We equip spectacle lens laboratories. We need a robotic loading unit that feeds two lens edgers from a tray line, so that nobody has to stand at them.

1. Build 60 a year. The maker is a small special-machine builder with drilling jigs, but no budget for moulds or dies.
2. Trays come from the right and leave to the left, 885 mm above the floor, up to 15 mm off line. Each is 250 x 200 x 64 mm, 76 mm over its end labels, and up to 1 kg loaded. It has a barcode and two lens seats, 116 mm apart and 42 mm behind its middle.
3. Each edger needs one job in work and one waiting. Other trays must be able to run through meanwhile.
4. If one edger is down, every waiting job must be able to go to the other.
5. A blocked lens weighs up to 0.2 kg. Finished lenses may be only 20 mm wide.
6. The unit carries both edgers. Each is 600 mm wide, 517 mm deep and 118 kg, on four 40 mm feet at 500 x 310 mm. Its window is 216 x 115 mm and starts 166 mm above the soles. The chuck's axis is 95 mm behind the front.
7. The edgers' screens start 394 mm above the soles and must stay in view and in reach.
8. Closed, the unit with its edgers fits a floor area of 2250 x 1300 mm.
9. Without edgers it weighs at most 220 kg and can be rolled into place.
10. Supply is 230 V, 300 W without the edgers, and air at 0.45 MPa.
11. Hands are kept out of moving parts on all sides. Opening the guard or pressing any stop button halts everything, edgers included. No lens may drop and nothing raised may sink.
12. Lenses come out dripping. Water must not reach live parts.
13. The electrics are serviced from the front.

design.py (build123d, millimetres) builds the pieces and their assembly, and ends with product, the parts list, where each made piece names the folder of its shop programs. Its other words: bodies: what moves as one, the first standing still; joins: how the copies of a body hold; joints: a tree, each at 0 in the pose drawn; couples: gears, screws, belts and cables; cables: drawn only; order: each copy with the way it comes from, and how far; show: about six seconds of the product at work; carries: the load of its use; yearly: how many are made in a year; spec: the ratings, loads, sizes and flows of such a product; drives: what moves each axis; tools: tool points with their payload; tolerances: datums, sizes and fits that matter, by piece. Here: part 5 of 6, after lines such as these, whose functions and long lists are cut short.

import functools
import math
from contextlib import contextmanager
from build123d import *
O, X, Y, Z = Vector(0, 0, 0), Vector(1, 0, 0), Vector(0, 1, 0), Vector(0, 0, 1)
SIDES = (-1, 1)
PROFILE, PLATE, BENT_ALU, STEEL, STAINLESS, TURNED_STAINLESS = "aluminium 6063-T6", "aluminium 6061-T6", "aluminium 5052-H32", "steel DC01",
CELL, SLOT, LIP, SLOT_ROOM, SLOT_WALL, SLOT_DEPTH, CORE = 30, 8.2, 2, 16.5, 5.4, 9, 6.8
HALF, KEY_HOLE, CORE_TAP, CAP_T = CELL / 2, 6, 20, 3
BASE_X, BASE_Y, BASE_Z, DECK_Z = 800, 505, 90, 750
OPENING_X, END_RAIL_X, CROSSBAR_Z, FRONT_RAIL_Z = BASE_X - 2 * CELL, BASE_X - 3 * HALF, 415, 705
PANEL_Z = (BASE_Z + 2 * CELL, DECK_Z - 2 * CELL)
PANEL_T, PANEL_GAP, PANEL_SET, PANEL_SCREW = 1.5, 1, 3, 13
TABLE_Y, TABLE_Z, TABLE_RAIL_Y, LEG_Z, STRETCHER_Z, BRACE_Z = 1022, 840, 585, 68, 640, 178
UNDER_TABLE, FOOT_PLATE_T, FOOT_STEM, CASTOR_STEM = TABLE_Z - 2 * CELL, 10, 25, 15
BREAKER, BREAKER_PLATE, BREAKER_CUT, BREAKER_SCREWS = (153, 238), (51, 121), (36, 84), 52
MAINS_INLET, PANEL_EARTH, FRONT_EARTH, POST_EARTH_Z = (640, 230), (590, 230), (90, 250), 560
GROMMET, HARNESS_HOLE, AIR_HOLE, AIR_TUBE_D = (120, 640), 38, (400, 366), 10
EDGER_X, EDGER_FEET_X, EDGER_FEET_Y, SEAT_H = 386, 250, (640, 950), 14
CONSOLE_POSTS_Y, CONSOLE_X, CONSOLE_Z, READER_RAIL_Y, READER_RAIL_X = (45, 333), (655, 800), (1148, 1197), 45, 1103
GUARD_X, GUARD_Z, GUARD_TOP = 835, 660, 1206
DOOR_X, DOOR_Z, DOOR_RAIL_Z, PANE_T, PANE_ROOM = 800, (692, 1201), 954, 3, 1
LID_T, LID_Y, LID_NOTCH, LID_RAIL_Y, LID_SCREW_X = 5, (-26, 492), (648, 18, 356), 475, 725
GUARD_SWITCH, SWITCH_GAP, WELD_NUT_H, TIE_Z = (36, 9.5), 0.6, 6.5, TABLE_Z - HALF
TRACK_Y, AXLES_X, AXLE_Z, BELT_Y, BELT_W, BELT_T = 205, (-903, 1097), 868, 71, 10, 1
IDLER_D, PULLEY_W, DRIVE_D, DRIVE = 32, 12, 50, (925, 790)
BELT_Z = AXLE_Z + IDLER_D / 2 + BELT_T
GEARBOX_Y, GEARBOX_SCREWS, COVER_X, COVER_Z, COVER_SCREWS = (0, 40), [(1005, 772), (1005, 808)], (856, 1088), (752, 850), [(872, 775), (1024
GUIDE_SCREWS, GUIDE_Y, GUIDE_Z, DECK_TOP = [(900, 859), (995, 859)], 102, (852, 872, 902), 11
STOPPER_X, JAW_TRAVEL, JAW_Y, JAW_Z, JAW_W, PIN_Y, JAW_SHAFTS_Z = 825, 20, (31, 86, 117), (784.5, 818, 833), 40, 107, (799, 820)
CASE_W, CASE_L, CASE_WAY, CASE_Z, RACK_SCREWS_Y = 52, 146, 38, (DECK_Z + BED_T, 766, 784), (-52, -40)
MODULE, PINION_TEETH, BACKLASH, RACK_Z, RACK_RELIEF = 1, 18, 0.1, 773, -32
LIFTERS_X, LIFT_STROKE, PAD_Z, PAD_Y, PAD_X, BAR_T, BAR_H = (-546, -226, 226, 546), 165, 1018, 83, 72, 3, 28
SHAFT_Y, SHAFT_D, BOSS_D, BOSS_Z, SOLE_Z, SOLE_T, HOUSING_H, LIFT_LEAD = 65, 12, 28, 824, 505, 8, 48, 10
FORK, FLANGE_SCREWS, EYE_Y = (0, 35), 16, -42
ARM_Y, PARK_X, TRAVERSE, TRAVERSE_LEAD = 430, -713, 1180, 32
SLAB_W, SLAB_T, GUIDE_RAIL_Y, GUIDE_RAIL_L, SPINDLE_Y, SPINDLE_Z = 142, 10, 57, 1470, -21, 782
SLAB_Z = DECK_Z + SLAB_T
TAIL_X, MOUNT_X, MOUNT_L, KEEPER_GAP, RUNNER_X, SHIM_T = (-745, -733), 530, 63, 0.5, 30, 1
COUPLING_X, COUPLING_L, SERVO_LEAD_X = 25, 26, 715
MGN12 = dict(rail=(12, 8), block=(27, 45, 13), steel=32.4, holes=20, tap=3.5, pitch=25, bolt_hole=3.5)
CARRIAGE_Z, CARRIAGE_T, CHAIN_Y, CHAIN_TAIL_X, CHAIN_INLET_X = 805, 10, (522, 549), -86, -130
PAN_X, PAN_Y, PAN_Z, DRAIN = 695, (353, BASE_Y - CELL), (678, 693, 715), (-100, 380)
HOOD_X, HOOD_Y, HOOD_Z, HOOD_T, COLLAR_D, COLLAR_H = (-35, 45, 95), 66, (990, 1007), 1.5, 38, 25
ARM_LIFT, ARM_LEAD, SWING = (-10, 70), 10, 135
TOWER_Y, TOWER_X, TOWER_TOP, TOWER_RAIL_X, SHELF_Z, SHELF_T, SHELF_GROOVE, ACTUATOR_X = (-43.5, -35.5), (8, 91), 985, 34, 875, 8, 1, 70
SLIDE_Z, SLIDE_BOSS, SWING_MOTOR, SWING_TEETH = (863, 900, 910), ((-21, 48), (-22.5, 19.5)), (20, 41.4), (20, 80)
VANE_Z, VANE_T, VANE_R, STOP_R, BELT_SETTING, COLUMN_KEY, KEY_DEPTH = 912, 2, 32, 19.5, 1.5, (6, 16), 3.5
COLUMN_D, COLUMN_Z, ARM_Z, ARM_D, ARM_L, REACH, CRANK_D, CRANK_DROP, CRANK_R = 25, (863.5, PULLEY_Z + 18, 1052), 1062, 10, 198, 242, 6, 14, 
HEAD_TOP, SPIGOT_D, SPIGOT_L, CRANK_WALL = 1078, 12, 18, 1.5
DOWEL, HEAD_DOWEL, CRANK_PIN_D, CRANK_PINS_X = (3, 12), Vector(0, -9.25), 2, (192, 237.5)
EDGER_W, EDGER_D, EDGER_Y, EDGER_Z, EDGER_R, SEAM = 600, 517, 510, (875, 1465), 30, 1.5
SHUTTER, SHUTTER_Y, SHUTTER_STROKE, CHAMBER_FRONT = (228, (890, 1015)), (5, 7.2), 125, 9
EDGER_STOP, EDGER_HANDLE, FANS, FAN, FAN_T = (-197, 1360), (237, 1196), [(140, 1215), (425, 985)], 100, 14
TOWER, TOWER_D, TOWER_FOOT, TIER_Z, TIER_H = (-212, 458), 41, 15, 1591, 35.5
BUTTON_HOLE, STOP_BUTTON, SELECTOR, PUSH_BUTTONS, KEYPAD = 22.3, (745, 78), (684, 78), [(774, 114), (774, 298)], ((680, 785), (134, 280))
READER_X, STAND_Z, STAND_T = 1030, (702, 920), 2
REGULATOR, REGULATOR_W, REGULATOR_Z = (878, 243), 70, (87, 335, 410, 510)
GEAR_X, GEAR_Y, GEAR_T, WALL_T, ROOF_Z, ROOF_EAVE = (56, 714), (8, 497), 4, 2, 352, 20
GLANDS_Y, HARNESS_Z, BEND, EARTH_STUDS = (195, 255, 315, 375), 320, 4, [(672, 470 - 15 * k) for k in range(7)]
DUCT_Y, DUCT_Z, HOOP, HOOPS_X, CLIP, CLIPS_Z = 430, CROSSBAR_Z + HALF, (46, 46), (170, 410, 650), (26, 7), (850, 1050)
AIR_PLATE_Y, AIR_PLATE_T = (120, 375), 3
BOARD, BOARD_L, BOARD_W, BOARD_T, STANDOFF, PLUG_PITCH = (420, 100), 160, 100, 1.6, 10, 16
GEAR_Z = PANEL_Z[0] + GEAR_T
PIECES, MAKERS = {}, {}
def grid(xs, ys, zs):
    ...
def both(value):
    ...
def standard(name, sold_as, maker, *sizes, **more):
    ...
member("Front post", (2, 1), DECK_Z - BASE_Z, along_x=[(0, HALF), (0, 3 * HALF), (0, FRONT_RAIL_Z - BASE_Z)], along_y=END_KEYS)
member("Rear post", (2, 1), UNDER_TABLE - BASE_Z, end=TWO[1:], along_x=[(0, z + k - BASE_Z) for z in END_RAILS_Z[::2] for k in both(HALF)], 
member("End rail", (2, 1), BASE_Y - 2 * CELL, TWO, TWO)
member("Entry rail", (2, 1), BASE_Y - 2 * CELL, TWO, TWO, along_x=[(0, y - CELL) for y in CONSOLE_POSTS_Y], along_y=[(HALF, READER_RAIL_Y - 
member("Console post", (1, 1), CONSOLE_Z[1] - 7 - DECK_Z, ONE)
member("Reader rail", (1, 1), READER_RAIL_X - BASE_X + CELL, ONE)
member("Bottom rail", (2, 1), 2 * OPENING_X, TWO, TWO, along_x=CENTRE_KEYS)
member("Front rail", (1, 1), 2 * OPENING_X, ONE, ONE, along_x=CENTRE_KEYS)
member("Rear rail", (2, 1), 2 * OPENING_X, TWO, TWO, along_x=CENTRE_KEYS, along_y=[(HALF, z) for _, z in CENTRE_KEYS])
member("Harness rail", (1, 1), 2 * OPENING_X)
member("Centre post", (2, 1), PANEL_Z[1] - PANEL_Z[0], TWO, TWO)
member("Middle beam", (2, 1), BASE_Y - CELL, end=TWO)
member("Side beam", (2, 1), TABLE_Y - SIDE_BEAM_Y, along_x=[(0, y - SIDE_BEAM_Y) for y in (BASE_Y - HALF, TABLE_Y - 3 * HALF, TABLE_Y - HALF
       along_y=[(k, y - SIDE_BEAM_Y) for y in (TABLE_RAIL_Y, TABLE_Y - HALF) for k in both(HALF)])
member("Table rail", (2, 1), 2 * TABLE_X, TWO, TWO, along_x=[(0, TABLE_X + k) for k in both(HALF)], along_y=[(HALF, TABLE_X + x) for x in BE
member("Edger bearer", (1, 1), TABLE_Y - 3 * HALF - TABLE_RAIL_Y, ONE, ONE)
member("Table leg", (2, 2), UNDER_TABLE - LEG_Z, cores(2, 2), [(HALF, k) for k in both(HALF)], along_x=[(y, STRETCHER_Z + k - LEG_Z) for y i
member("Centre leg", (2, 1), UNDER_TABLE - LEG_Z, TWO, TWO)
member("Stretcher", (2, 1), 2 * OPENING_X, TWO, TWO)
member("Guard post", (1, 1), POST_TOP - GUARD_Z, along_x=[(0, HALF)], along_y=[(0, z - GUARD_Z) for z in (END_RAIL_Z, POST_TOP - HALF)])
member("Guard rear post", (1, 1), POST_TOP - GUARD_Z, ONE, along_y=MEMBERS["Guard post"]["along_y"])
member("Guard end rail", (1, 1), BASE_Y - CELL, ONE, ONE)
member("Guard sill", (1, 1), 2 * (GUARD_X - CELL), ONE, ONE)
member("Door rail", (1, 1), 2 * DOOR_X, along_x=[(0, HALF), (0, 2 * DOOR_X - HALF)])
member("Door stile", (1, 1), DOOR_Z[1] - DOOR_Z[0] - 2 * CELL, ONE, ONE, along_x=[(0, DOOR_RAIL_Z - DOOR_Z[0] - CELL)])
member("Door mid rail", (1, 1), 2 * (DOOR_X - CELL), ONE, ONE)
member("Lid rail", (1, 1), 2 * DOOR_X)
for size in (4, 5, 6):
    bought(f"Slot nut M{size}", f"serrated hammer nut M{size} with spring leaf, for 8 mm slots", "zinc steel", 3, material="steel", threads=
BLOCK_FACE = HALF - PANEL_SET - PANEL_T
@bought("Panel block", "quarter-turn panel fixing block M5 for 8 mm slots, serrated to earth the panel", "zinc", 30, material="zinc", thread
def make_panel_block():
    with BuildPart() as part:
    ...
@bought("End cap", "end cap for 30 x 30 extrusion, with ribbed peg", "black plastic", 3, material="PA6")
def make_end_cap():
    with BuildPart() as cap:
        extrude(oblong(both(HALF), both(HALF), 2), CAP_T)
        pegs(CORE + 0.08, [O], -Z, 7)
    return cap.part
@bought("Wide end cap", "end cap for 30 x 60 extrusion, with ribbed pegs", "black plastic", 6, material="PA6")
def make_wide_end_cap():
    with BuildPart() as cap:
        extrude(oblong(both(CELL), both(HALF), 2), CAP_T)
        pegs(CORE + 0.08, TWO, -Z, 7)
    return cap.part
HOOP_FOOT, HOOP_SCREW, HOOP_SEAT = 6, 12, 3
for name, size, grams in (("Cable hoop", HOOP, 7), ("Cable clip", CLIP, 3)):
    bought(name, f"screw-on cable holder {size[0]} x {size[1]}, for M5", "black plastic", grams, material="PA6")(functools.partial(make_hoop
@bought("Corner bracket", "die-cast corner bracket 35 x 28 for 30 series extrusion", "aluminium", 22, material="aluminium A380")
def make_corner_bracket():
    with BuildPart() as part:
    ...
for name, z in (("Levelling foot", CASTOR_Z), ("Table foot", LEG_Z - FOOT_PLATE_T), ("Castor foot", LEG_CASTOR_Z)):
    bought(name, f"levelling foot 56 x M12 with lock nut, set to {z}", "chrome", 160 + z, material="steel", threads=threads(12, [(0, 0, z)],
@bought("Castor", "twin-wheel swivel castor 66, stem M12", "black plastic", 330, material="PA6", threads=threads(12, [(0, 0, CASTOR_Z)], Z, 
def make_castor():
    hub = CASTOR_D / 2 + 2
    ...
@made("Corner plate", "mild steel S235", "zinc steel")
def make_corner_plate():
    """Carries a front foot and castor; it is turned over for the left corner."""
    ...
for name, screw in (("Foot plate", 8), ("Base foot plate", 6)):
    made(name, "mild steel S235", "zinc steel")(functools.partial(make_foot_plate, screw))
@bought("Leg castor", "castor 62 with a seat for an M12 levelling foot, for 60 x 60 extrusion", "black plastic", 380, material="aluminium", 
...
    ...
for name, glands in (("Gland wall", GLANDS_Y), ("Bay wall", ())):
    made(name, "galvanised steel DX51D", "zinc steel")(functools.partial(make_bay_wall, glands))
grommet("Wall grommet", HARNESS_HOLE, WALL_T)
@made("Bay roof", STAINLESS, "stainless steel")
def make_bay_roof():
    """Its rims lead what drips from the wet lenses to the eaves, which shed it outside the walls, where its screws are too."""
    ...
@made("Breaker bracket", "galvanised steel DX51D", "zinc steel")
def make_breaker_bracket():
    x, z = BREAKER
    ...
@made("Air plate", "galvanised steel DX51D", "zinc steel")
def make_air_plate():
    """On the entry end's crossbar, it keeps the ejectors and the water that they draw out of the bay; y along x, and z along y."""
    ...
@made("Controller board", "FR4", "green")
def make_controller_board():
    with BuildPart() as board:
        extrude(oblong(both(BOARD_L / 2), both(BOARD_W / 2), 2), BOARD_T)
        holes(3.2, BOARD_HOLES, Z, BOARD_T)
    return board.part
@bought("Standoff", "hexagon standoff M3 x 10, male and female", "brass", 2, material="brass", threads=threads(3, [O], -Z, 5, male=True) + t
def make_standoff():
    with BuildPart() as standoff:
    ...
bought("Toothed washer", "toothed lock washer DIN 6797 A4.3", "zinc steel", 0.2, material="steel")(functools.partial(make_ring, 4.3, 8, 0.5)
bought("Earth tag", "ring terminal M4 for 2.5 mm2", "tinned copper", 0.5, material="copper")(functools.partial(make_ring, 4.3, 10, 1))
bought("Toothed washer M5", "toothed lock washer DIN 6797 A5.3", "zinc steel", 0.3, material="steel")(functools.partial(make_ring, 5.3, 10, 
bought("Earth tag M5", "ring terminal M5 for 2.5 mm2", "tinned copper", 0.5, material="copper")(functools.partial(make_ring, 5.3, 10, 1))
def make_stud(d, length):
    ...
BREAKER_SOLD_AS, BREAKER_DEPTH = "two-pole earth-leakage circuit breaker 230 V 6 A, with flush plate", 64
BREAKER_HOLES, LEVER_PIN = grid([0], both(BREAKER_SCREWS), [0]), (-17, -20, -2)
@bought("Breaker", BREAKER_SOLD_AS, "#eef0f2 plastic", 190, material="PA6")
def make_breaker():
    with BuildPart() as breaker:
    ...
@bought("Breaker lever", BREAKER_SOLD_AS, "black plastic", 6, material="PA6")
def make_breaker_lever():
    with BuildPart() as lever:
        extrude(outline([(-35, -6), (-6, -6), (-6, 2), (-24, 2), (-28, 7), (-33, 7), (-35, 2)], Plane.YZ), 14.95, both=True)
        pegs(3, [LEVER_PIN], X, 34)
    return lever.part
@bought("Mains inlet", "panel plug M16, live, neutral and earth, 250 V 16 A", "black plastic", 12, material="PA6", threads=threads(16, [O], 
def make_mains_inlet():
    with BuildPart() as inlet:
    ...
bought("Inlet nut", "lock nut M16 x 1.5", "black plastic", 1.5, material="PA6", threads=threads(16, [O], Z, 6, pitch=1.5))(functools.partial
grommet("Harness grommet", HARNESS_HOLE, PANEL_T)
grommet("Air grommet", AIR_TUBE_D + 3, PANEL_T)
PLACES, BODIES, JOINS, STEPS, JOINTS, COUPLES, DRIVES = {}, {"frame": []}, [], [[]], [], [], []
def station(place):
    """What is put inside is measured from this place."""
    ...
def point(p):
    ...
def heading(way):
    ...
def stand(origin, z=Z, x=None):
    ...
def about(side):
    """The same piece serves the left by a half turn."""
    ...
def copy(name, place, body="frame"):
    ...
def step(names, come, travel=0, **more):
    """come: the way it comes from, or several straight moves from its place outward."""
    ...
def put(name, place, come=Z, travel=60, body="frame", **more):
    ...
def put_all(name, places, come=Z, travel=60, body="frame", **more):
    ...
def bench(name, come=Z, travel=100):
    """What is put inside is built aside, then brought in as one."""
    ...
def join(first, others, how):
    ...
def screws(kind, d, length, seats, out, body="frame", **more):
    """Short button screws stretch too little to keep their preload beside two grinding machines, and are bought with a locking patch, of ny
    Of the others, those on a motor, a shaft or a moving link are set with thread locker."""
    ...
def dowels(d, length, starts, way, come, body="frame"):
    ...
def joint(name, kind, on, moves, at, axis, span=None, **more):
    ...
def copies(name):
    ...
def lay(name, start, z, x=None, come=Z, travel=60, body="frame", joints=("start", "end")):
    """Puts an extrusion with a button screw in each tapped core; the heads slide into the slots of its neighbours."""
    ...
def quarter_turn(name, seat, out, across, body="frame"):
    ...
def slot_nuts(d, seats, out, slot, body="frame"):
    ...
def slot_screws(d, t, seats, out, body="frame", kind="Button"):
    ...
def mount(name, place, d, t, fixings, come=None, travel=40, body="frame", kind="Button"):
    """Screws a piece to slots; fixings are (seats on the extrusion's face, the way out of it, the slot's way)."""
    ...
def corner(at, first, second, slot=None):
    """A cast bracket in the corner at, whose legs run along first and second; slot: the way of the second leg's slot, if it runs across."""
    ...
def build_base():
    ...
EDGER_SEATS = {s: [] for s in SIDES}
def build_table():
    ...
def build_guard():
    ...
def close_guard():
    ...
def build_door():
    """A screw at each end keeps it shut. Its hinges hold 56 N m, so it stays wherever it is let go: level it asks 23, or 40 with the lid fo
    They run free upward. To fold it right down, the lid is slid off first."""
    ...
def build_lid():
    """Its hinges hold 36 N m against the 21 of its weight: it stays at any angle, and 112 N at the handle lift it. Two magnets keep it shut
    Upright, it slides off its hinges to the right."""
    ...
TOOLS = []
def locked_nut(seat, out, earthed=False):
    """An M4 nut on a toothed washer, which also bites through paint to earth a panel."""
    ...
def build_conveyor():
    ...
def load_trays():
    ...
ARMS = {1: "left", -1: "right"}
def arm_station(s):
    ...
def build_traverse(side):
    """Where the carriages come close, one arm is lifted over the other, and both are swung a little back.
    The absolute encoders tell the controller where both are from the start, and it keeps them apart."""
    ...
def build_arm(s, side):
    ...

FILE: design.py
def build_track():
    with arm_station(1):
        slot_nuts(6, SLAB_SEATS, Z, Y)
        with bench("track", Z, 500):
            slab = put("Track plate", Pos(0, 0, DECK_Z))
            join(slab, dowels(*DOWEL, [p + Z * DECK_Z for p in RAIL_DOWELS], Z, Z), "press")
            for y in both(GUIDE_RAIL_Y):
                runners = [copy("Traverse runner", Pos(s * (PARK_X + RUNNER_X), y, SLAB_Z), f"{side} carriage") for s, side in ARMS.items()]
                step([copy("Traverse rail", Pos(0, y, SLAB_Z)), *runners], Z, 30)
                covered = [x for x in RAIL_SCREWS_X if abs(abs(x) + PARK_X + RUNNER_X) < MGN12["pitch"]]
                screws("Cap", 3, 12, grid([x for x in RAIL_SCREWS_X if x not in covered], [y], [SLAB_Z + 3.5]), Z)
                screws("Cap", 3, 12, grid(covered, [y], [SLAB_Z + 3.5]), Z, aside={runner: heading(X * s * 100) for s, runner in zip(ARMS, runners)})
            for s, side in ARMS.items():
                with station(about(s)):
                    build_traverse(side)
            for s, side in ARMS.items():
                with station(about(s) * Pos(PARK_X, 0)):
                    build_arm(s, side)
        slot_screws(6, SLAB_T, SLAB_SEATS, Z)
    slot_nuts(5, TROUGH_SEATS, Y, X)
    with bench("chain trough", Y, 40):
        put("Chain trough", Pos(0, BASE_Y, TROUGH_Z))
        for s, y in zip(ARMS, CHAIN_Y):
            link = Vector(s * CHAIN_TAIL_X, y, TROUGH_Z)
            put("Trough grommet", Pos(s * CHAIN_INLET_X, y, TROUGH_Z), Z, 10)
            put("Chain end", Pos(link) * about(s), Z, 25)
            screws("Button", 4, 10, [link + p + Z * 3 for p in LINK_HOLES], Z)
            for p in LINK_HOLES:
                locked_nut(link + p - Z * PANEL_T, -Z)
    slot_screws(5, PANEL_T, TROUGH_SEATS, Y)


def hang_drip_pan():
    slot_nuts(5, PAN_SEATS, -Y, X)
    with bench("drip pan", [-Y * 20, -Z * 30, X * 1500]):
        pan = put("Drip pan", Location())
        for s in SIDES:
            join(pan, put("Pan end", stand((PAN_X if s > 0 else -PAN_X - PANEL_T, 0, 0), X), s * X, 10), "weld")  # TIG, watertight
        put("Pan drain", Pos(*DRAIN, PAN_Z[0] + PANEL_T), Z, 35)
        put("Inlet nut", stand((*DRAIN, PAN_Z[0]), -Z), -Z, 30)
    slot_screws(5, PANEL_T, PAN_SEATS, -Y)


def set_edgers():
    """Each raises its own shutter, by an actuator inside it, before it starts its wheels and coolant."""
    for s, name in zip(SIDES, ("Left edger", "Right edger")):
        with station(Pos(s * EDGER_X, EDGER_Y)):
            shutter = f"{ARMS[-s]} shutter"
            stop = stand((EDGER_STOP[0], 0, EDGER_STOP[1]), -Y)
            parts = [copy(part, Location()) for part in (name, "Edger screen pad", "Edger screen", "Edger sill", "Edger chamber")]
            parts += [copy("Edger stop ring", stop), copy("Edger stop button", stop), copy("Edger handle", stand((EDGER_HANDLE[0], 0, EDGER_HANDLE[1]), -Y))]
            parts += [copy("Edger fan", stand((k * EDGER_W / 2, y, z), k * X)) for k in SIDES for y, z in FANS]
            step([*parts, leaf := copy("Edger shutter", Location(), shutter)], [Z * 10, Y * 600])
            join(parts[0], EDGER_SEATS[s], "rests")
            joint(shutter, "slide", "frame", shutter, (0, sum(SHUTTER_Y) / 2, SHUTTER[1][1]), Z, (0, SHUTTER_STROKE), holds_by=[parts[0], leaf])
    with station(Pos(TOWER[0] - EDGER_X, TOWER[1] + EDGER_Y)):
        tiers = [copy(name, Pos(0, 0, TIER_Z + k * TIER_H)) for k, name in enumerate([*TIERS, "Tower cap"])]
        step([copy("Tower body", Pos(0, 0, EDGER_Z[1])), *tiers], Z, 20)
        screws("Cap", 4, 16, [p + Z * (EDGER_Z[1] + TOWER_FOOT - 5) for p in TOWER_SCREWS_XY], Z)


def build_console():
    top = CONSOLE_Z[1]
    faces = [(grid([END_RAIL_X], [y + s * HALF], CONSOLE_SCREWS_Z), s * Y) for s, y in zip(SIDES, CONSOLE_POSTS_Y)]
    for seats, out in faces:
        slot_nuts(5, seats, out, Z)
    with bench("operator box", Z, 60):
        box = put("Operator box", Location())
        join(box, put("Keypad", Pos(0, 0, top), Z, 12), "glue")
        join(box, put_all("Index plug", [Pos(p + Z * top) for p in INDEX_PLUGS], Z, 8), "press")
        put("Stop ring", Pos(*STOP_BUTTON, top), Z, 5)
        put("Stop button", Pos(*STOP_BUTTON, top + 1), Z, 50)
        put("Selector", Pos(*SELECTOR, top), Z, 50)
        put_all("Push button", [Pos(*p, top) for p in PUSH_BUTTONS], Z, 50)
        put_all("Button nut", [Pos(*p, top - PANEL_T - 6) for p in (STOP_BUTTON, SELECTOR, *PUSH_BUTTONS)], -Z, 50)
    for seats, out in faces:
        slot_screws(5, PANEL_T, seats, out)


def guard_switch_at(s):
    return Vector(s * (GUARD_X - CELL - GUARD_SWITCH[0]), LID_RAIL_Y - s * GUARD_SWITCH[1], DOOR_Z[1] - CELL)


def build_inlets():
    with station(Pos(READER_X, READER_RAIL_Y - HALF)):
        top = STAND_Z[1]
        slot_nuts(5, STAND_SEATS, -Y, X)
        with bench("reader stand", -Y, 40):
            put("Reader stand", Location())
            put("Stand grommet", stand((0, 0, STAND_LEAD_Z), Y), Y, 10)
        slot_screws(5, STAND_T, STAND_SEATS, -Y)
        with bench("reader", Z, 50):
            put("Reader block", Pos(0, 0, top))
            step([copy(name, Pos(0, 0, top)) for name in ("Reader", "Reader lens")], Z, 20)
            screws("Cap", 3, 35, [p + Z * (top - READER_BLOCK[2]) for p in READER_SCREWS], -Z)
        screws("Button", 5, 10, [p + Z * top for p in BLOCK_SCREWS], Y)
    slot_nuts(6, REGULATOR_SEATS, X, Y)
    with bench("regulator", X, 60):
        unit = put("Regulator", Pos(*REGULATOR))
        put("Regulator bracket", Pos(END_RAIL_X + HALF, REGULATOR[1], REGULATOR_Z[2]), Z, 95)
        put("Regulator nut", Pos(*REGULATOR, REGULATOR_Z[2] + TAB_T), Z, 95)
        join(unit, put("Regulator knob", Pos(*REGULATOR), Z, 75), "press")
    slot_screws(6, TAB_T, REGULATOR_SEATS, X)


def build_electrics():
    slot_nuts(6, GEAR_SEATS, Z, X)
    with bench("electrics", [Z * 30, -Y * 540]):
        put("Electrics plate", Pos(0, 0, PANEL_Z[0]))
        for name, entry in GEAR.items():
            put_all(name, [Pos(*at, GEAR_Z) for at in entry[5]], Z, 20)
        screws("Button", 4, 8, [p + Z * (GEAR_Z + EAR_T) for p in GEAR_SCREWS], Z)
        put_all("Toothed washer", [Pos(*p, GEAR_Z) for p in EARTH_STUDS], Z, 10)
        put_all("Earth tag", [Pos(*p, GEAR_Z + 0.5) for p in EARTH_STUDS], Z, 10)
        screws("Button", 4, 8, [(*p, GEAR_Z + 1.5) for p in EARTH_STUDS], Z)
        with station(Pos(*BOARD, GEAR_Z)):
            put_all("Standoff", map(Pos, BOARD_HOLES), Z, 10)
            put("Controller board", Pos(0, 0, STANDOFF), Z, 20)
            screws("Button", 3, 6, [p + Z * (STANDOFF + BOARD_T) for p in BOARD_HOLES], Z)
        for s, name in zip(SIDES, ("Gland wall", "Bay wall")):
            put(name, Pos(BAY + Vector(s * BAY_HALF.X, 0, GEAR_Z)) * about(-s), Z, 20)
        put_all("Wall grommet", [stand((GEAR_X[0], y, HARNESS_Z), -X) for y in GLANDS_Y], -X, 10)
        screws("Button", 4, 6, [p + Z * (GEAR_Z + WALL_T) for p in WALL_SCREWS], Z)
        put("Breaker bracket", Location(), Z, 20)
        screws("Button", 4, 8, [p + Z * (GEAR_Z + TAB_T) for p in BRACKET_SCREWS], Z)
        with station(stand((BREAKER[0], BREAKER_Y, BREAKER[1]), -Y)):
            step([copy("Breaker", Location()), copy("Breaker lever", Location())], Z, BREAKER_DEPTH + 5)
            screws("Button", 4, 8, [p + Z * 3 for p in BREAKER_HOLES], Z)
    for row in (GEAR_SEATS[::2], GEAR_SEATS[1::2]):
        slot_screws(6, GEAR_T, row, Z)
    put("Bay roof", Pos(0, 0, ROOF_Z), -Y, 540)
    screws("Button", 4, 6, [p + Z * (ROOF_Z + PANEL_T) for p in ROOF_SCREWS], Z)


def air_place(name, unit):
    return stand((OPENING_X - AIR_PLATE_T, *AIR_GEAR[name][5][unit]), -X)


POST_EARTHS = grid(both(OPENING_X), (HALF, BASE_Y - HALF), [POST_EARTH_Z])


def cable_holder(name, at, out, slot):
    mount(name, stand(at, out, slot.cross(out)), 5, HOOP_SEAT, [([at + slot * HOOP_SCREW], out, slot)])


def build_ducts():
    """The air plate, the holders that carry the harness below and beside the lifters, and an earth screw in each corner post."""
    slot_nuts(5, AIR_SEATS, -X, Y)
    with bench("air plate", -X, 30):
        put("Air plate", stand((OPENING_X - AIR_PLATE_T, 0, 0), X))
        for name, entry in AIR_GEAR.items():
            put_all(name, [air_place(name, unit) for unit in range(len(entry[5]))], -X, 20)
        screws("Button", 4, 8, [(OPENING_X - AIR_PLATE_T - EAR_T, p.X, p.Y) for p in AIR_SCREWS], -X)
    slot_screws(5, AIR_PLATE_T, AIR_SEATS, -X)
    with bench("harness rail", [Z * 40, X * 2 * BASE_X]):
        lay("Harness rail", (-OPENING_X, DUCT_Y, DUCT_Z), X)
        for x in (s * x for s in SIDES for x in HOOPS_X):
            cable_holder("Cable hoop", Vector(x, DUCT_Y, DUCT_Z + HALF), Z, X)
    for s in SIDES:
        corner((s * OPENING_X, DUCT_Y + HALF, DUCT_Z), -s * X, Y)
    for z in CLIPS_Z:
        cable_holder("Cable clip", Vector(OPENING_X, CONSOLE_POSTS_Y[1], z), -X, Z)
    for seat in POST_EARTHS:
        out = -X * math.copysign(1, seat.X)
        slot_nuts(5, [seat], out, Z)
        put("Toothed washer M5", stand(seat, out), out, 10)
        put("Earth tag M5", stand(seat + out * 0.5, out), out, 10)
        slot_screws(5, 1.5, [seat], out)


def fit_earth_stud():
    seat = Vector(FRONT_EARTH[0], PANEL_SET, FRONT_EARTH[1])
    join("Breaker panel-1", put(standard("Earth stud", "STUD M4x10", make_stud, 4, 10), stand(seat, Y), -Y, 12), "press")
    locked_nut(seat + Y * PANEL_T, Y, True)


def fit_mains_inlet():
    y = BASE_Y - PANEL_SET
    put("Mains inlet", stand((MAINS_INLET[0], y, MAINS_INLET[1]), Y), Y, 25)
    put("Inlet nut", stand((MAINS_INLET[0], y - PANEL_T, MAINS_INLET[1]), -Y), -Y, 25)
    screws("Button", 4, 8, [(PANEL_EARTH[0], y, PANEL_EARTH[1])], Y)
    locked_nut(Vector(PANEL_EARTH[0], y - PANEL_T, PANEL_EARTH[1]), -Y, True)
    put("Harness grommet", stand((GROMMET[0], y, GROMMET[1]), Y), Y, 10)


def fit_air_grommet():
    put("Air grommet", stand((END_RAIL_X + HALF - PANEL_SET, *AIR_HOLE), X), X, 10)


PANEL_FITTINGS = {"Breaker panel": fit_earth_stud, "Vent panel": fit_mains_inlet, "Air end panel": fit_air_grommet}


def panel_blocks(middle, out, w, h):
    """middle: of the opening, on the centre plane of its frame."""
    with station(stand(middle, out, Z.cross(out))):
        for p in panel_screws(w, h):
            side = math.copysign(1, p.X)
            quarter_turn("Panel block", (side * w / 2, p.Y, 0), -side * X, Z)

def hang_panel(name, middle, out, w, h, t=PANEL_T):
    """Toothed washers earth a steel panel through its lower screws."""
    place, seats = stand(middle, out, Z.cross(out)), [p + Z * BLOCK_FACE for p in panel_screws(w, h)]
    if name in PANEL_FITTINGS:
        with bench(name.lower(), out, 90):
            put(name, place * Pos(0, 0, BLOCK_FACE))
            PANEL_FITTINGS[name]()
    else:
        put(name, place * Pos(0, 0, BLOCK_FACE), out, 40)
    with station(place):
        earthed = seats[::2] if PIECES[name]["material"] == STEEL else []
        if earthed:
            put_all("Toothed washer M5", [Pos(p + Z * t) for p in earthed], Z, 10)
        screws("Button", 5, 10, [p + Z * (t + 0.5 * (p in earthed)) for p in seats], Z)


def base_openings():
    for s, front, rear in ((-1, "Plain panel", "Plain panel"), (1, "Breaker panel", "Vent panel")):
        yield front, (s * PANEL_MIDDLE[0], HALF, PANEL_MIDDLE[1]), -Y, *FRONT_OPENING
        yield rear, (s * PANEL_MIDDLE[0], BASE_Y - HALF, PANEL_MIDDLE[1]), Y, *FRONT_OPENING
        for name, zs in END_OPENINGS.items():
            yield "Air end panel" if s > 0 and name.startswith("Lower") else name, (s * END_RAIL_X, BASE_Y / 2, sum(zs) / 2), s * X, END_OPENING_Y, zs[1] - zs[0]


def fit_panel_blocks():
    for _, *opening in base_openings():
        panel_blocks(*opening)


def close_base():
    for opening in base_openings():
        hang_panel(*opening)


def brace_table():
    for s in SIDES:
        zs = [BRACE_Z + k for k in both(HALF)]
        mount("Table brace", Pos(s * OPENING_X, BASE_Y, BRACE_Z) * Rot(0, 0 if s > 0 else 180, 0), 6, BRACE_T,
              [(grid([s * END_RAIL_X], [BASE_Y], zs), Y, Z), (grid([s * OPENING_X], [BRACE_Y[1] - HALF], zs), -s * X, Z)], (Y - 4 * s * X).normalized())


# ---------------------------------------------------------------- Cables and tubes
CABLES = []
BLACK_LEAD, GREY_LEAD, EARTH_LEAD, AIR_TUBE = "black rubber", "grey rubber", "#8fb928 rubber", "#d9dee2 plastic"


def on(body, *corners):
    return [(body, Vector(point(p))) for p in corners]


def run(*corners):
    return on("frame", *corners)


def cable(d, corners, finish=BLACK_LEAD):
    """Straight runs from corner to corner; each corner is rounded to BEND diameters where there is room."""
    spots = [p for _, p in corners]
    legs = [b - a for a, b in zip(spots, spots[1:])]
    through = [(corners[0][0], spots[0], legs[0])]
    for (body, p), a, b in zip(corners[1:], legs, legs[1:]):
        back = min(BEND * d * math.tan(math.radians(a.get_angle(b)) / 2), 0.49 * a.length, 0.49 * b.length)
        through += [(body, p - a.normalized() * back, a), (body, p + b.normalized() * back, b)]
    through.append((corners[-1][0], spots[-1], legs[-1]))
    CABLES.append({"d": d, "finish": finish, "through": [[body, [round(v, 1) for v in p], [round(v, 3) for v in way.normalized()]] for body, p, way in through]})


def pole(name, k, unit=0):
    return terminals(name)[k] + Vector(*GEAR[name][5][unit], GEAR_Z - 1)


def port(name, k, unit=0):
    return (air_place(name, unit) * Pos(terminals(name)[k] - Z)).position


def plug(name):
    return Vector(*BOARD, GEAR_Z + STANDOFF + BOARD_T) + Vector(PLUGS[name])


def harness(start, *spots):
    """Up from a terminal to the harness, and along it through these (x, y)."""
    z = HARNESS_Z + 6 * (len(CABLES) % 7 - 2)
    return run(start, *[(x, y, z) for x, y in ((start.X, start.Y), *spots)])


def link(d, start, end, finish=GREY_LEAD):
    cable(d, harness(start, (end.X, end.Y)) + run(end), finish)


WAYS = [(6 * i, 6 * j) for j in range(-2, 3) for i in range(-2, 3) if i * i + j * j < 6]
GROMMET_WAYS = [Vector(GROMMET[0] + u, BASE_Y, GROMMET[1] + v) for u, v in WAYS]
GLAND_WAYS = [[Vector(GEAR_X[0], y + u, HARNESS_Z + v) for u, v in WAYS] for y in GLANDS_Y]
LANE_Z = DUCT_Z + HALF + HOOP_FOOT + HOOP[1] / 2
LANES = {s: [Vector(0, DUCT_Y + 7 * (i - 2.5), LANE_Z + 7 * (j - 2.5)) for i in range(6) for j in range(6)] for s in SIDES}


def rise(start, x, y, z):
    """From a terminal through the nearest gland, up to the harness rail and along it to x; then across to y, and on to z.
    The servos' cables and the earth leads have the rear gland and the rear lanes to themselves."""
    way = min(filter(None, GLAND_WAYS), key=lambda ways: abs(ways[0].Y - start.Y)).pop()
    riser = way.Z - HARNESS_Z
    lead = run(start, (start.X, start.Y, way.Z), way + X * 30, (riser, way.Y, way.Z))
    if abs(x) < HOOPS_X[0]:
        over = LANE_Z + HOOP[1] - riser / 2
        return lead + run((riser, way.Y, over), (x, y, over), (x, y, z))
    lane = LANES[1 if x > 0 else -1].pop(-1 if way.Y > sum(GLANDS_Y[-2:]) / 2 else 0)
    return lead + run((riser, way.Y, lane.Z), lane + X * riser, lane + X * x, (x, y, lane.Z + 60 * (abs(y - lane.Y) < 50)), (x, y, z))


def from_ejector(start, x, y, z):
    """The same from a port on the air plate."""
    lane, turn = LANES[1].pop(0), start.X - 50
    return run(start, (turn, start.Y, start.Z), (turn, DUCT_Y - 80, lane.Z), lane + X * turn, lane + X * x, (x, y, z))


def out_back(start, beyond, climb=rise):
    """From a terminal up the back of the base, and out through the grommet to y = beyond."""
    p = GROMMET_WAYS.pop()
    return climb(start, p.X, BASE_Y - 70 - (p.Z - GROMMET[1]), p.Z) + run((p.X, beyond, p.Z))


def to_air_plate(start, end):
    cable(4, rise(start, end.X - 70, end.Y, end.Z) + run(end), GREY_LEAD)


def wire_supply():
    inlet, breaker = Vector(MAINS_INLET[0], BASE_Y - PANEL_SET - 20, MAINS_INLET[1]), [Vector(BREAKER[0], BREAKER_Y + BREAKER_DEPTH, BREAKER[1] + k) for k in both(25)]
    y, high = breaker[0].Y + 45, HARNESS_Z + 20
    cable(7, run(inlet, inlet - Y * 50, (inlet.X, inlet.Y - 50, high), (230, y, high), (230, y, breaker[0].Z), breaker[0] + Y * 45, breaker[0]))
    cable(7, harness(pole("Mains filter", 0), (BREAKER[0], y)) + run(breaker[1] + Y * 45, breaker[1]))
    tags = [Vector(x - 5.5, y, GEAR_Z + 1.5) for x, y in EARTH_STUDS]
    front, rear = Vector(FRONT_EARTH[0] + 5.5, PANEL_SET + PANEL_T + 1.5, FRONT_EARTH[1]), Vector(PANEL_EARTH[0] + 5.5, BASE_Y - PANEL_SET - PANEL_T - 1.5, PANEL_EARTH[1])
    cable(3, harness(tags[0], (front.X, 60)) + run((front.X, 60, front.Z), front), EARTH_LEAD)
    cable(3, run(inlet + X * 4, (inlet.X + 4, tags[1].Y, inlet.Z), (tags[1].X, tags[1].Y, inlet.Z), tags[1]), EARTH_LEAD)
    cable(3, run(tags[2], (tags[2].X, tags[2].Y, rear.Z - 15), (rear.X, tags[2].Y, rear.Z - 15), (rear.X, rear.Y - 30, rear.Z), rear), EARTH_LEAD)
    for tag, seat in zip(tags[3:], POST_EARTHS):
        end = seat + Vector(-math.copysign(1.5, seat.X), math.copysign(5.5, DUCT_Y - seat.Y))
        cable(3, rise(tag, math.copysign(OPENING_X - 10, seat.X), end.Y + math.copysign(40, DUCT_Y - seat.Y), end.Z) + run(end), EARTH_LEAD)
    link(6, pole("Mains filter", 3), pole("Terminal block", 0), BLACK_LEAD)
    link(6, pole("Terminal block", 1), pole("Power supply", 0), BLACK_LEAD)
    link(6, pole("Power supply", 5), pole("Terminal block", 0, 1))
    link(4, pole("Terminal block", 2, 1), plug("supply"))
    link(4, pole("Terminal block", 3, 1), pole("Safety relay", 0))
    # Through both contactors in series: 230 V, 24 V, and the relay's feedback loop over their mirror contacts
    circuits = [(6, pole("Terminal block", 2), pole("Terminal block", 5), BLACK_LEAD), (5, pole("Terminal block", 1, 1), pole("Terminal block", 6, 1), GREY_LEAD),
                (4, pole("Safety relay", 3), pole("Safety relay", 4), GREY_LEAD)]
    for k, (d, start, end, finish) in enumerate(circuits):
        poles = [start, *[pole("Contactor", 2 * k + out, unit) for unit in range(2) for out in range(2)], end]
        for a, b in zip(poles[::2], poles[1::2]):
            link(d, a, b, finish)
    for unit in range(2):
        link(4, pole("Safety relay", 1 + unit), pole("Contactor", 6, unit))
        link(6, pole("Terminal block", 6 + unit), pole("Servo driver", 0, unit), BLACK_LEAD)
    link(4, pole("Safety relay", 5), plug("relay"))
    drivers = [("Belt driver", 0), *[("Stepper driver", k) for k in (2, 1, 0)]]
    for k, (name, unit) in enumerate(drivers):
        link(5, pole("Terminal block", 7 + k, 1), pole(name, 0, unit))
    bus = [*drivers, ("Servo driver", 1), ("Servo driver", 0)]
    for start, (name, unit) in zip([plug("bus"), *[pole(name, 2, unit) for name, unit in bus]], bus):
        link(4, start, pole(name, 1, unit))
    to_air_plate(plug("pressure"), port("Air manifold", 3))
    outlet, feed = Vector(REGULATOR[0], REGULATOR[1] + REGULATOR_W / 2 - 8, PORT_Z), port("Air manifold", 0)
    x = feed.X - 95
    cable(AIR_TUBE_D, run(outlet, (outlet.X, *AIR_HOLE), (x, *AIR_HOLE), (x, feed.Y, PORT_Z), (x, feed.Y, feed.Z), feed))
    cable(16, run((*DRAIN, PAN_Z[0] - 26), (*DRAIN, BASE_Z / 2), (DRAIN[0], TABLE_RAIL_Y + 100, BASE_Z / 2)), AIR_TUBE)


def axis_poles(n):
    """The motor, brake and home terminals of the nth stepper axis."""
    return [pole("Stepper driver", 3 + 3 * (n % 3) + k, n // 3) for k in range(3)]


def wire_conveyor():
    y, entry = TRACK_Y, OPENING_X - 25
    for n, x in enumerate(LIFTERS_X):
        phases, brake, home = axis_poles(n)
        s, face, eye = math.copysign(1, x), Vector(x, y, SOLE_Z - SOLE_T - HOUSING_H), Vector(x, y + EYE_Y + 6, SENSOR_Z + 8)
        hole = Vector(s * 60, y + 5 * (n - 1.5))
        for start, d, end, off in zip((phases, brake), (5, 4), SOCKETS["Lifter"], (95, 110)):
            cable(d, rise(start, x, y + off, face.Z + end.Z) + run(face + end))
        cable(4, rise(home, x + s * 45, y + FORK[1], SOLE_Z + 5) + run((x + s * 3.5, y + FORK[1], SOLE_Z + 5)), GREY_LEAD)
        cable(4, rise(plug(f"tray {n + 1}"), hole.X, hole.Y, 790) + run((x, hole.Y, 790), (x, hole.Y, eye.Z), eye), GREY_LEAD)
    phases, _, home = axis_poles(4)
    over, end, switch = DECK_Z + 8, SOCKETS["Stopper"][0] + Vector(STOPPER_X, y, CASE_Z[0]), CASE_SWITCH + Vector(STOPPER_X, y)
    cable(4, rise(phases, entry, y + 95, over) + run((STOPPER_X - 38, y + 95, over), (STOPPER_X, y + 95, end.Z), end))
    cable(4, rise(home, entry, y - 95, over) + run((STOPPER_X - 38, y - 95, over), (switch.X, y - 95, 722), (switch.X, switch.Y, 722), (switch.X, switch.Y, RACK_Z - 29 - SWITCH_GAP)), GREY_LEAD)
    cable(6, rise(pole("Belt driver", 3), entry, y - 6, 848) + run((DRIVE[0] - 40, y - 26, 848), (DRIVE[0] + 72, y - 26, 848), (DRIVE[0] + 72, y - 26, DRIVE[1] + 29)))
    eye = Vector(ENTRY_EYE[0] - 10, y - GUIDE_Y - 8, ENTRY_EYE[1])
    cable(4, rise(plug("entry"), entry, eye.Y, over) + run((COVER_X[0] - 3, eye.Y, over), (COVER_X[0] - 3, eye.Y, eye.Z), eye), GREY_LEAD)


def wire_arm(s, side, unit):
    carriage, slide, lane, servo = f"{side} carriage", f"{side} slide", CHAIN_Y[unit], pole("Servo driver", 3, unit)
    drop, switch = Vector(s * SERVO_LEAD_X, ARM_Y + s * SPINDLE_Y), Vector(s * PARK_X, ARM_Y + s * SPINDLE_Y)
    cable(6, rise(servo, drop.X, drop.Y, SPINDLE_Z) + run((s * (MOUNT_X + MOUNT_L + 94), drop.Y, SPINDLE_Z)))
    cable(4, rise(pole("Servo driver", 4, unit), switch.X, switch.Y, SPINDLE_Z - 44 - SWITCH_GAP), GREY_LEAD)
    low, high, tail, bow = TROUGH_Z + LINK_H / 2, LINK_Z - LINK_H / 2, s * CHAIN_INLET_X, s * 60
    chain = lambda y, k: run((bow - s * k, y, low + k), (bow - s * k, y, high - k))
    cable(18, run((s * (CHAIN_TAIL_X + 36), lane, low)) + chain(lane, 0) + on(carriage, (s * (PARK_X + HEAD_X + 36), lane, high)), "black plastic")
    lift, swing = axis_poles(5 + 2 * unit), axis_poles(6 + 2 * unit)
    with arm_station(s), station(Pos(PARK_X, 0)):
        y, top, side_y = s * CABLE_HOLE.Y, HEAD_TOP + 23, s * (lane - ARM_Y)
        phases, brake = (end + Vector(ACTUATOR_X, 0, SHELF_Z) for end in SOCKETS["Lift"])
        turned, home = SOCKETS["Swing"][0].rotate(Axis.Z, 90) + Vector(*SWING_MOTOR, SLIDE_Z[1]), Vector(LIFT_SWITCH[0], -62, LIFT_SWITCH[1])
        xs, tube, sensor = [CABLE_HOLE.X + 4 * k - 10 for k in range(6)], Vector(TUBE_HOLE.X, s * TUBE_HOLE.Y), SWING_SWITCH + Z * (VANE_Z - 26 - SWITCH_GAP)
        loop = lambda k: on(carriage, (xs[1 + k], y, 821), (5 - 5 * k, -40, 821), (5 - 5 * k, -40, 895), (4.5 * k - 30, -32, 895), (4.5 * k - 30, -32, 834))
        ends = [(port("Ejector", 1, unit), on(carriage, (xs[0], y, 940), tube + Z * 985, tube + Z * (HOOD_Z[1] + 22)) + on(slide, (-80, y / 4, top - 62), (-80, 0, top)) + on(f"{side} arm", (-14, 0, top))),
                (swing[0], loop(0) + on(slide, (-30, turned.Y, 834), (-30, turned.Y, turned.Z), turned)),
                (swing[2], loop(1) + on(slide, (-25.5, sensor.Y, 834), (sensor.X, sensor.Y, 856), sensor)),
                (lift[2], on(carriage, (xs[3], y, 827), (10, home.Y, 827), (home.X, home.Y, 860), home, (home.X, RUNNER_FACE - SWITCH_GAP - SWITCH_L["Short home switch"], home.Z))),
                (lift[0], on(carriage, (xs[4], y, 833), (10, 54, 833), (48, 54, 833), (phases.X, 54, phases.Z), phases)),
                (lift[1], on(carriage, (xs[5], y, brake.Z), (20, 58, brake.Z), (brake.X, 58, brake.Z), brake))]
        under = [on(carriage, (HEAD_X - 25, side_y + 4.5 * (k % 3 - 1) * s, high + 2 - 4.5 * (k // 3)), (15, side_y, CARRIAGE_Z - 6), (x, side_y, CARRIAGE_Z - 6), (x, y, CARRIAGE_Z - 6)) for k, x in enumerate(xs)]
    for k, ((start, end), turn) in enumerate(zip(ends, under)):
        y, up = lane + 4.5 * (k % 3 - 1), 4.5 * (k // 3) - 2
        x = tail + s * up
        cable(4, out_back(start, y, rise if k else from_ejector) + run((x, y, GROMMET[1] + 30), (x, y, low + up)) + chain(y, up) + turn + end, BLACK_LEAD if k else AIR_TUBE)
    start, end = port("Air manifold", 1 + unit), port("Ejector", 0, unit)
    cable(6, run(start, (end.X - 38, start.Y, start.Z), end - X * 38, end), AIR_TUBE)
    to_air_plate(plug(f"{side} ejector"), port("Ejector", 2, unit))


def wire_outfit():
    under, x = CONSOLE_Z[1] - 42, OPENING_X - HOOP_FOOT - CLIP[1] / 2
    controls = [(pole("Safety relay", 7), (*STOP_BUTTON, under + 1)), (plug("selector"), (*SELECTOR, under)), (plug("start"), (*PUSH_BUTTONS[0], under)),
                (pole("Safety relay", 6), (*PUSH_BUTTONS[1], under)), (plug("keypad"), (*KEYPAD_TAIL, CONSOLE_Z[1] - 8))]
    for k, (start, end) in enumerate(controls):
        z = under - 14
        cable(4, rise(start, x, CONSOLE_POSTS_Y[1] - 9 + 4.5 * k, z) + run(*[(x, end[1], z)] * (end[0] > x + 20), (*end[:2], z), end), GREY_LEAD)
    for k, s in enumerate(SIDES):
        y, z, face = ARM_Y - SLAB_W / 2 - 5, SLAB_Z + 6, guard_switch_at(s) - Z * (33 + SWITCH_GAP)
        cable(4, rise(pole("Safety relay", 8 + k), s * (x - 10), y, z) + run((s * (BASE_X - 5), y, z), (s * (BASE_X - 5), LID_RAIL_Y - 8, z), (s * (BASE_X - 5), LID_RAIL_Y - 8, face.Z - 45), face - Z * 20, face), GREY_LEAD)
    y, lead = READER_RAIL_Y + HALF + 6, READER_LEAD + Vector(READER_X, READER_RAIL_Y - HALF)
    cable(4, rise(plug("reader"), x - 10, y, DECK_Z + 6) + run((READER_X - 40, y, DECK_Z + 6), (READER_X, y, STAND_LEAD_Z), lead + Z * STAND_LEAD_Z, lead + Z * STAND_Z[1]), GREY_LEAD)
    y, z, clear, back = TABLE_Y - 50, UNDER_TABLE + 20, TABLE_Z + 18, TABLE_Y + 20
    tower = Vector(TOWER[0] - EDGER_X, TOWER[1] + EDGER_Y + 29, EDGER_Z[1] + 7)
    ends = [(plug("tower"), [(tower.X, y, z), (tower.X, y, clear), (tower.X, back, clear), (tower.X, back, tower.Z), tower])]
    for k, s in enumerate(SIDES):
        ends += [(start, [(x, y, z), (x, y, EDGER_Z[0])]) for start, x in ((plug(f"{ARMS[-s]} edger"), s * EDGER_X), (pole("Safety relay", 10 + k), s * (EDGER_X - 30)))]
    for start, end in ends:
        way = out_back(start, TABLE_RAIL_Y + 50)
        cable(4, way + run((way[-1][1].X, way[-1][1].Y, z), *end), GREY_LEAD)


# ---------------------------------------------------------------- The cell
build_base()
hang_drip_pan()
fit_panel_blocks()
build_electrics()
build_ducts()
build_conveyor()
build_track()
close_base()
build_table()
brace_table()
load_trays()
build_console()
build_guard()
build_door()
close_guard()
build_inlets()
build_lid()
set_edgers()
wire_supply()
wire_conveyor()
for unit, (s, side) in enumerate(ARMS.items()):
    wire_arm(s, side, unit)
wire_outfit()


def reach_for(side, x, y):
    """The traverse and swing that bring an arm's cup over (x, y)."""
    swing = math.asin((y - ARM_Y) / REACH)
    return {f"{side} traverse": round((x if side == "left" else -x) - PARK_X - REACH * math.cos(swing), 1), f"{side} swing": round(math.degrees(swing), 1)}


def both_arms(x, y):
    return {**reach_for("left", -x, y), **reach_for("right", x, y)}


def lifts(height):
    return {f"{side} lift": height for side in ARMS.values()}


def lifters(height, *numbers):
    return {f"lifter {n}": height for n in numbers}


SEAT_X, SEAT_Y, FEED, CUP_HIGH, ON_BELT = LIFTERS_X[3] - 58, TRACK_Y + 42, 220, ARM_LIFT[1], BELT_Z - PAD_Z


if __name__ == "__main__":
    assembly = Compound(children=[
        *copies("Front post"),  # Front post
        *copies("End rail"),  # End rail
        *copies("Button screw M8x16"),  # Button screw M8x16
        *copies("Rear post"),  # Rear post
        *copies("Entry rail"),  # Entry rail
        *copies("Console post"),  # Console post
        *copies("Reader rail"),  # Reader rail
        *copies("End cap"),  # End cap
        *copies("Centre post"),  # Centre post
        *copies("Bottom rail"),  # Bottom rail
        *copies("Rear rail"),  # Rear rail
        *copies("Middle beam"),  # Middle beam
        *copies("Front rail"),  # Front rail
        *copies("Slot nut M6"),  # Slot nut M6
        *copies("Corner bracket"),  # Corner bracket
        *copies("Button screw M6x10"),  # Button screw M6x10
        *copies("Corner plate"),  # Corner plate
        *copies("Cap screw M6x16"),  # Cap screw M6x16
        *copies("Levelling foot"),  # Levelling foot
        *copies("Castor"),  # Castor
        *copies("Base foot plate"),  # Base foot plate
        *copies("Slot nut M5"),  # Slot nut M5
        *copies("Drip pan"),  # Drip pan
        *copies("Pan end"),  # Pan end
        *copies("Pan drain"),  # Pan drain
        *copies("Inlet nut"),  # Inlet nut
        *copies("Button screw M5x8"),  # Button screw M5x8
        *copies("Panel block"),  # Panel block
        *copies("Electrics plate"),  # Electrics plate
        *copies("Mains filter"),  # Mains filter
        *copies("Terminal block"),  # Terminal block
        *copies("Contactor"),  # Contactor
        *copies("Safety relay"),  # Safety relay
        *copies("Power supply"),  # Power supply
        *copies("Servo driver"),  # Servo driver
        *copies("Stepper driver"),  # Stepper driver
        *copies("Belt driver"),  # Belt driver
        *copies("Button screw M4x8"),  # Button screw M4x8
        *copies("Toothed washer"),  # Toothed washer
        *copies("Earth tag"),  # Earth tag
        *copies("Standoff"),  # Standoff
        *copies("Controller board"),  # Controller board
        *copies("Button screw M3x6"),  # Button screw M3x6
        *copies("Gland wall"),  # Gland wall
        *copies("Bay wall"),  # Bay wall
        *copies("Wall grommet"),  # Wall grommet
        *copies("Button screw M4x6"),  # Button screw M4x6
        *copies("Breaker bracket"),  # Breaker bracket
        *copies("Breaker"),  # Breaker
        *copies("Breaker lever"),  # Breaker lever
        *copies("Bay roof"),  # Bay roof
        *copies("Air plate"),  # Air plate
        *copies("Air manifold"),  # Air manifold
        *copies("Ejector"),  # Ejector
        *copies("Button screw M5x10"),  # Button screw M5x10
        *copies("Harness rail"),  # Harness rail
        *copies("Cable hoop"),  # Cable hoop
        *copies("Cable clip"),  # Cable clip
        *copies("Toothed washer M5"),  # Toothed washer M5
        *copies("Earth tag M5"),  # Earth tag M5
        *copies("Conveyor bed"),  # Conveyor bed
        *copies("Bed grommet"),  # Bed grommet
        *copies("Shaft boss"),  # Shaft boss
        *copies("Button screw M3x8"),  # Button screw M3x8
        *copies("Lifter screw"),  # Lifter screw
        *copies("Lifter nut"),  # Lifter nut
        *copies("Lifter sole"),  # Lifter sole
        *copies("Bearing 608 inner"),  # Bearing 608 inner
        *copies("Bearing 608 outer"),  # Bearing 608 outer
        *copies("Shim ring 8"),  # Shim ring 8
        *copies("Bearing nut M8"),  # Bearing nut M8
        *copies("Lifter coupling"),  # Lifter coupling
        *copies("Bearing housing"),  # Bearing housing
        *copies("Lifter stator"),  # Lifter stator
        *copies("Lifter rotor"),  # Lifter rotor
        *copies("Lifter brake"),  # Lifter brake
        *copies("Cap screw M3x60"),  # Cap screw M3x60
        *copies("Fork sensor"),  # Fork sensor
        *copies("Guide shaft"),  # Guide shaft
        *copies("Cap screw M6x20"),  # Cap screw M6x20
        *copies("Buffer ring"),  # Buffer ring
        *copies("Ball bushing"),  # Ball bushing
        *copies("Cage plate"),  # Cage plate
        *copies("Cage rib"),  # Cage rib
        *copies("Lifter upright"),  # Lifter upright
        *copies("Button screw M8x25"),  # Button screw M8x25
        *copies("Home vane"),  # Home vane
        *copies("Setting plate"),  # Setting plate
        *copies("Cap screw M4x12"),  # Cap screw M4x12
        *copies("Button screw M6x40"),  # Button screw M6x40
        *copies("Tray bar"),  # Tray bar
        *copies("Tray pin"),  # Tray pin
        *copies("Tray stop"),  # Tray stop
        *copies("Tray cone"),  # Tray cone
        *copies("Button screw M4x10"),  # Button screw M4x10
        *copies("Stopper case"),  # Stopper case
        *copies("Stopper stator"),  # Stopper stator
        *copies("Stopper rotor"),  # Stopper rotor
        *copies("Stopper pinion"),  # Stopper pinion
        *copies("Set screw M3x4"),  # Set screw M3x4
        *copies("Cap screw M3x16"),  # Cap screw M3x16
        *copies("Home switch"),  # Home switch
        *copies("Thin nut M5"),  # Thin nut M5
        *copies("Stopper bridge"),  # Stopper bridge
        *copies("Stopper shaft"),  # Stopper shaft
        *copies("Steady shaft"),  # Steady shaft
        *copies("Stopper block"),  # Stopper block
        *copies("Plain bush"),  # Plain bush
        *copies("Steady bush"),  # Steady bush
        *copies("Stopper rack"),  # Stopper rack
        *copies("Stopper pin"),  # Stopper pin
        *copies("Cap screw M5x25"),  # Cap screw M5x25
        *copies("Button screw M4x12"),  # Button screw M4x12
        *copies("Conveyor deck"),  # Conveyor deck
        *copies("Belt rail"),  # Belt rail
        *copies("Drive shaft"),  # Drive shaft
        *copies("Conveyor motor"),  # Conveyor motor
        *copies("Conveyor motor output"),  # Conveyor motor output
        *copies("Set screw M4x6"),  # Set screw M4x6
        *copies("Drive pulley"),  # Drive pulley
        *copies("Conveyor belt"),  # Conveyor belt
        *copies("Front drive plate"),  # Front drive plate
        *copies("Bearing 6900 inner"),  # Bearing 6900 inner
        *copies("Bearing 6900 outer"),  # Bearing 6900 outer
        *copies("Countersunk screw M4x25"),  # Countersunk screw M4x25
        *copies("Pulley plate"),  # Pulley plate
        *copies("Idler"),  # Idler
        *copies("Idler stud"),  # Idler stud
        *copies("Idler spacer"),  # Idler spacer
        *copies("Countersunk screw M5x16"),  # Countersunk screw M5x16
        *copies("Gearbox spacer"),  # Gearbox spacer
        *copies("Rear drive plate"),  # Rear drive plate
        *copies("Cap screw M4x45"),  # Cap screw M4x45
        *copies("Torque bush"),  # Torque bush
        *copies("Dowel 4x24"),  # Dowel 4x24
        *copies("Entry cover"),  # Entry cover
        *copies("Tension slider"),  # Tension slider
        *copies("Lifter guide"),  # Lifter guide
        *copies("Button screw M4x20"),  # Button screw M4x20
        *copies("Sensor plate"),  # Sensor plate
        *copies("Tray sensor"),  # Tray sensor
        *copies("Button screw M4x25"),  # Button screw M4x25
        *copies("Wide support"),  # Wide support
        *copies("Narrow support"),  # Narrow support
        *copies("Support guide"),  # Support guide
        *copies("Entry guide"),  # Entry guide
        *copies("Entry sensor"),  # Entry sensor
        *copies("Rear entry guide"),  # Rear entry guide
        *copies("Track plate"),  # Track plate
        *copies("Dowel 3x12"),  # Dowel 3x12
        *copies("Traverse runner"),  # Traverse runner
        *copies("Traverse rail"),  # Traverse rail
        *copies("Mount shim"),  # Mount shim
        *copies("Traverse screw"),  # Traverse screw
        *copies("Traverse nut"),  # Traverse nut
        *copies("Nut block"),  # Nut block
        *copies("Screw keeper"),  # Screw keeper
        *copies("Traverse buffer"),  # Traverse buffer
        *copies("Bearing 7000 inner"),  # Bearing 7000 inner
        *copies("Bearing 7000 outer"),  # Bearing 7000 outer
        *copies("Shim ring 10"),  # Shim ring 10
        *copies("Bearing nut M10"),  # Bearing nut M10
        *copies("Traverse coupling"),  # Traverse coupling
        *copies("Servo mount"),  # Servo mount
        *copies("Servo stator"),  # Servo stator
        *copies("Servo rotor"),  # Servo rotor
        *copies("Servo encoder"),  # Servo encoder
        *copies("Cap screw M4x10"),  # Cap screw M4x10
        *copies("Tail block"),  # Tail block
        *copies("Washer M5"),  # Washer M5
        *copies("Button screw M5x18"),  # Button screw M5x18
        *copies("Carriage leg"),  # Carriage leg
        *copies("Nut shim"),  # Nut shim
        *copies("Carriage plate"),  # Carriage plate
        *copies("Chain bracket"),  # Chain bracket
        *copies("Countersunk screw M4x14"),  # Countersunk screw M4x14
        *copies("Chain spacer"),  # Chain spacer
        *copies("Chain end"),  # Chain end
        *copies("Button screw M4x18"),  # Button screw M4x18
        *copies("Lift tower"),  # Lift tower
        *copies("Lift rail"),  # Lift rail
        *copies("Lift runner"),  # Lift runner
        *copies("Cap screw M3x8"),  # Cap screw M3x8
        *copies("Short home switch"),  # Short home switch
        *copies("Lift stator"),  # Lift stator
        *copies("Lift rotor"),  # Lift rotor
        *copies("Lift brake"),  # Lift brake
        *copies("Lift nut"),  # Lift nut
        *copies("Motor shelf"),  # Motor shelf
        *copies("Cap screw M3x12"),  # Cap screw M3x12
        *copies("Cap screw M4x16"),  # Cap screw M4x16
        *copies("Countersunk screw M4x16"),  # Countersunk screw M4x16
        *copies("Countersunk screw M3x45"),  # Countersunk screw M3x45
        *copies("Washer M4"),  # Washer M4
        *copies("Lift slide"),  # Lift slide
        *copies("Bearing 6804 inner"),  # Bearing 6804 inner
        *copies("Bearing 6804 outer"),  # Bearing 6804 outer
        *copies("Outer spacer"),  # Outer spacer
        *copies("Inner spacer"),  # Inner spacer
        *copies("Column keeper"),  # Column keeper
        *copies("Vane spacer"),  # Vane spacer
        *copies("Swing vane"),  # Swing vane
        *copies("Column pulley"),  # Column pulley
        *copies("Column"),  # Column
        *copies("Column key"),  # Column key
        *copies("Diamond pin"),  # Diamond pin
        *copies("Column washer"),  # Column washer
        *copies("Button screw M6x16"),  # Button screw M6x16
        *copies("Lift buffer"),  # Lift buffer
        *copies("Swing stator"),  # Swing stator
        *copies("Swing rotor"),  # Swing rotor
        *copies("Motor pulley"),  # Motor pulley
        *copies("Set screw M3x5"),  # Set screw M3x5
        *copies("Swing belt"),  # Swing belt
        *copies("Washer M3"),  # Washer M3
        *copies("Button screw M3x14"),  # Button screw M3x14
        *copies("Hood shell"),  # Hood shell
        *copies("Hood roof"),  # Hood roof
        *copies("Tube grommet"),  # Tube grommet
        *copies("Collar"),  # Collar
        *copies("Column wiper"),  # Column wiper
        *copies("Carriage buffer"),  # Carriage buffer
        *copies("Button screw M3x12"),  # Button screw M3x12
        *copies("Arm head"),  # Arm head
        *copies("Arm tube"),  # Arm tube
        *copies("Vacuum pin"),  # Vacuum pin
        *copies("Crank tube"),  # Crank tube
        *copies("Cup holder"),  # Cup holder
        *copies("Dowel 2x4"),  # Dowel 2x4
        *copies("Dowel 2x5"),  # Dowel 2x5
        *copies("Suction cup"),  # Suction cup
        *copies("Rotary elbow"),  # Rotary elbow
        *copies("Chain trough"),  # Chain trough
        *copies("Trough grommet"),  # Trough grommet
        *copies("Nut M4"),  # Nut M4
        *copies("Plain panel"),  # Plain panel
        *copies("Upper end panel"),  # Upper end panel
        *copies("Lower end panel"),  # Lower end panel
        *copies("Breaker panel"),  # Breaker panel
        *copies("Earth stud"),  # Earth stud
        *copies("Vent panel"),  # Vent panel
        *copies("Mains inlet"),  # Mains inlet
        *copies("Harness grommet"),  # Harness grommet
        *copies("Air end panel"),  # Air end panel
        *copies("Air grommet"),  # Air grommet
        *copies("Table rail"),  # Table rail
        *copies("Edger bearer"),  # Edger bearer
        *copies("Centre leg"),  # Centre leg
        *copies("Side beam"),  # Side beam
        *copies("Table leg"),  # Table leg
        *copies("Wide end cap"),  # Wide end cap
        *copies("Stretcher"),  # Stretcher
        *copies("Leg castor"),  # Leg castor
        *copies("Cap screw M8x25"),  # Cap screw M8x25
        *copies("Castor foot"),  # Castor foot
        *copies("Foot plate"),  # Foot plate
        *copies("Table foot"),  # Table foot
        *copies("Edger seat"),  # Edger seat
        *copies("Cap screw M6x12"),  # Cap screw M6x12
        *copies("Table brace"),  # Table brace
        *copies("Tray"),  # Tray
        *copies("Operator box"),  # Operator box
        *copies("Keypad"),  # Keypad
        *copies("Index plug"),  # Index plug
        *copies("Stop ring"),  # Stop ring
        *copies("Stop button"),  # Stop button
        *copies("Selector"),  # Selector
        *copies("Push button"),  # Push button
        *copies("Button nut"),  # Button nut
        *copies("Sill bracket"),  # Sill bracket
        *copies("Post bracket"),  # Post bracket
        *copies("Guard sill"),  # Guard sill
        *copies("Guard post"),  # Guard post
        *copies("Guard end rail"),  # Guard end rail
        *copies("Guard rear post"),  # Guard rear post
        *copies("End pane"),  # End pane
        *copies("Post tie"),  # Post tie
        *copies("End strip"),  # End strip
        *copies("Front shield"),  # Front shield
        *copies("Rear shield"),  # Rear shield
        *copies("Lid rest"),  # Lid rest
        *copies("Weld nut"),  # Weld nut
        *copies("Guard switch"),  # Guard switch
        *copies("Thin nut M8"),  # Thin nut M8
        *copies("Door mid rail"),  # Door mid rail
        *copies("Door stile"),  # Door stile
        *copies("Lower door pane"),  # Lower door pane
        *copies("Door rail"),  # Door rail
        *copies("Glazing strip"),  # Glazing strip
        *copies("Upper door pane"),  # Upper door pane
        *copies("Door sign"),  # Door sign
        *copies("Sill leaf"),  # Sill leaf
        *copies("Door leaf"),  # Door leaf
        *copies("Door catch"),  # Door catch
        *copies("Rear pane"),  # Rear pane
        *copies("Button screw M5x12"),  # Button screw M5x12
        *copies("Corner pane"),  # Corner pane
        *copies("Middle pane"),  # Middle pane
        *copies("Button screw M5x14"),  # Button screw M5x14
        *copies("Reader stand"),  # Reader stand
        *copies("Stand grommet"),  # Stand grommet
        *copies("Reader block"),  # Reader block
        *copies("Reader"),  # Reader
        *copies("Reader lens"),  # Reader lens
        *copies("Cap screw M3x35"),  # Cap screw M3x35
        *copies("Regulator"),  # Regulator
        *copies("Regulator bracket"),  # Regulator bracket
        *copies("Regulator nut"),  # Regulator nut
        *copies("Regulator knob"),  # Regulator knob
        *copies("Lid rail"),  # Lid rail
        *copies("Slot nut M4"),  # Slot nut M4
        *copies("Lid magnet"),  # Lid magnet
        *copies("Lid"),  # Lid
        *copies("Lid handle"),  # Lid handle
        *copies("Cap screw M5x20"),  # Cap screw M5x20
        *copies("Lid doubler"),  # Lid doubler
        *copies("Lid hinge base"),  # Lid hinge base
        *copies("Lid hinge strap"),  # Lid hinge strap
        *copies("Button screw M5x30"),  # Button screw M5x30
        *copies("Lock nut M5"),  # Lock nut M5
        *copies("Left edger"),  # Left edger
        *copies("Edger screen pad"),  # Edger screen pad
        *copies("Edger screen"),  # Edger screen
        *copies("Edger sill"),  # Edger sill
        *copies("Edger chamber"),  # Edger chamber
        *copies("Edger stop ring"),  # Edger stop ring
        *copies("Edger stop button"),  # Edger stop button
        *copies("Edger handle"),  # Edger handle
        *copies("Edger fan"),  # Edger fan
        *copies("Edger shutter"),  # Edger shutter
        *copies("Right edger"),  # Right edger
        *copies("Green tier"),  # Green tier
        *copies("Yellow tier"),  # Yellow tier
        *copies("Red tier"),  # Red tier
        *copies("Tower cap"),  # Tower cap
        *copies("Tower body"),  # Tower body
    ])

product = {
    "name": "AES-2200 lens edging cell",
    "yearly": 60,
    "pieces": {name: PIECES[name] for name in PLACES},
    "bodies": BODIES,
    "joins": JOINS,
    "joints": JOINTS,
    "couples": COUPLES,
    "drives": DRIVES,
    "tools": TOOLS,
    # The holes for the drive plates' dowels are reamed through plate, rail and deck at assembly
    "tolerances": {"together": [*[[name, other] for name in ("Front drive plate", "Rear drive plate") for other in ("Belt rail", "Conveyor deck")], ["Belt rail", "Conveyor deck"]]},
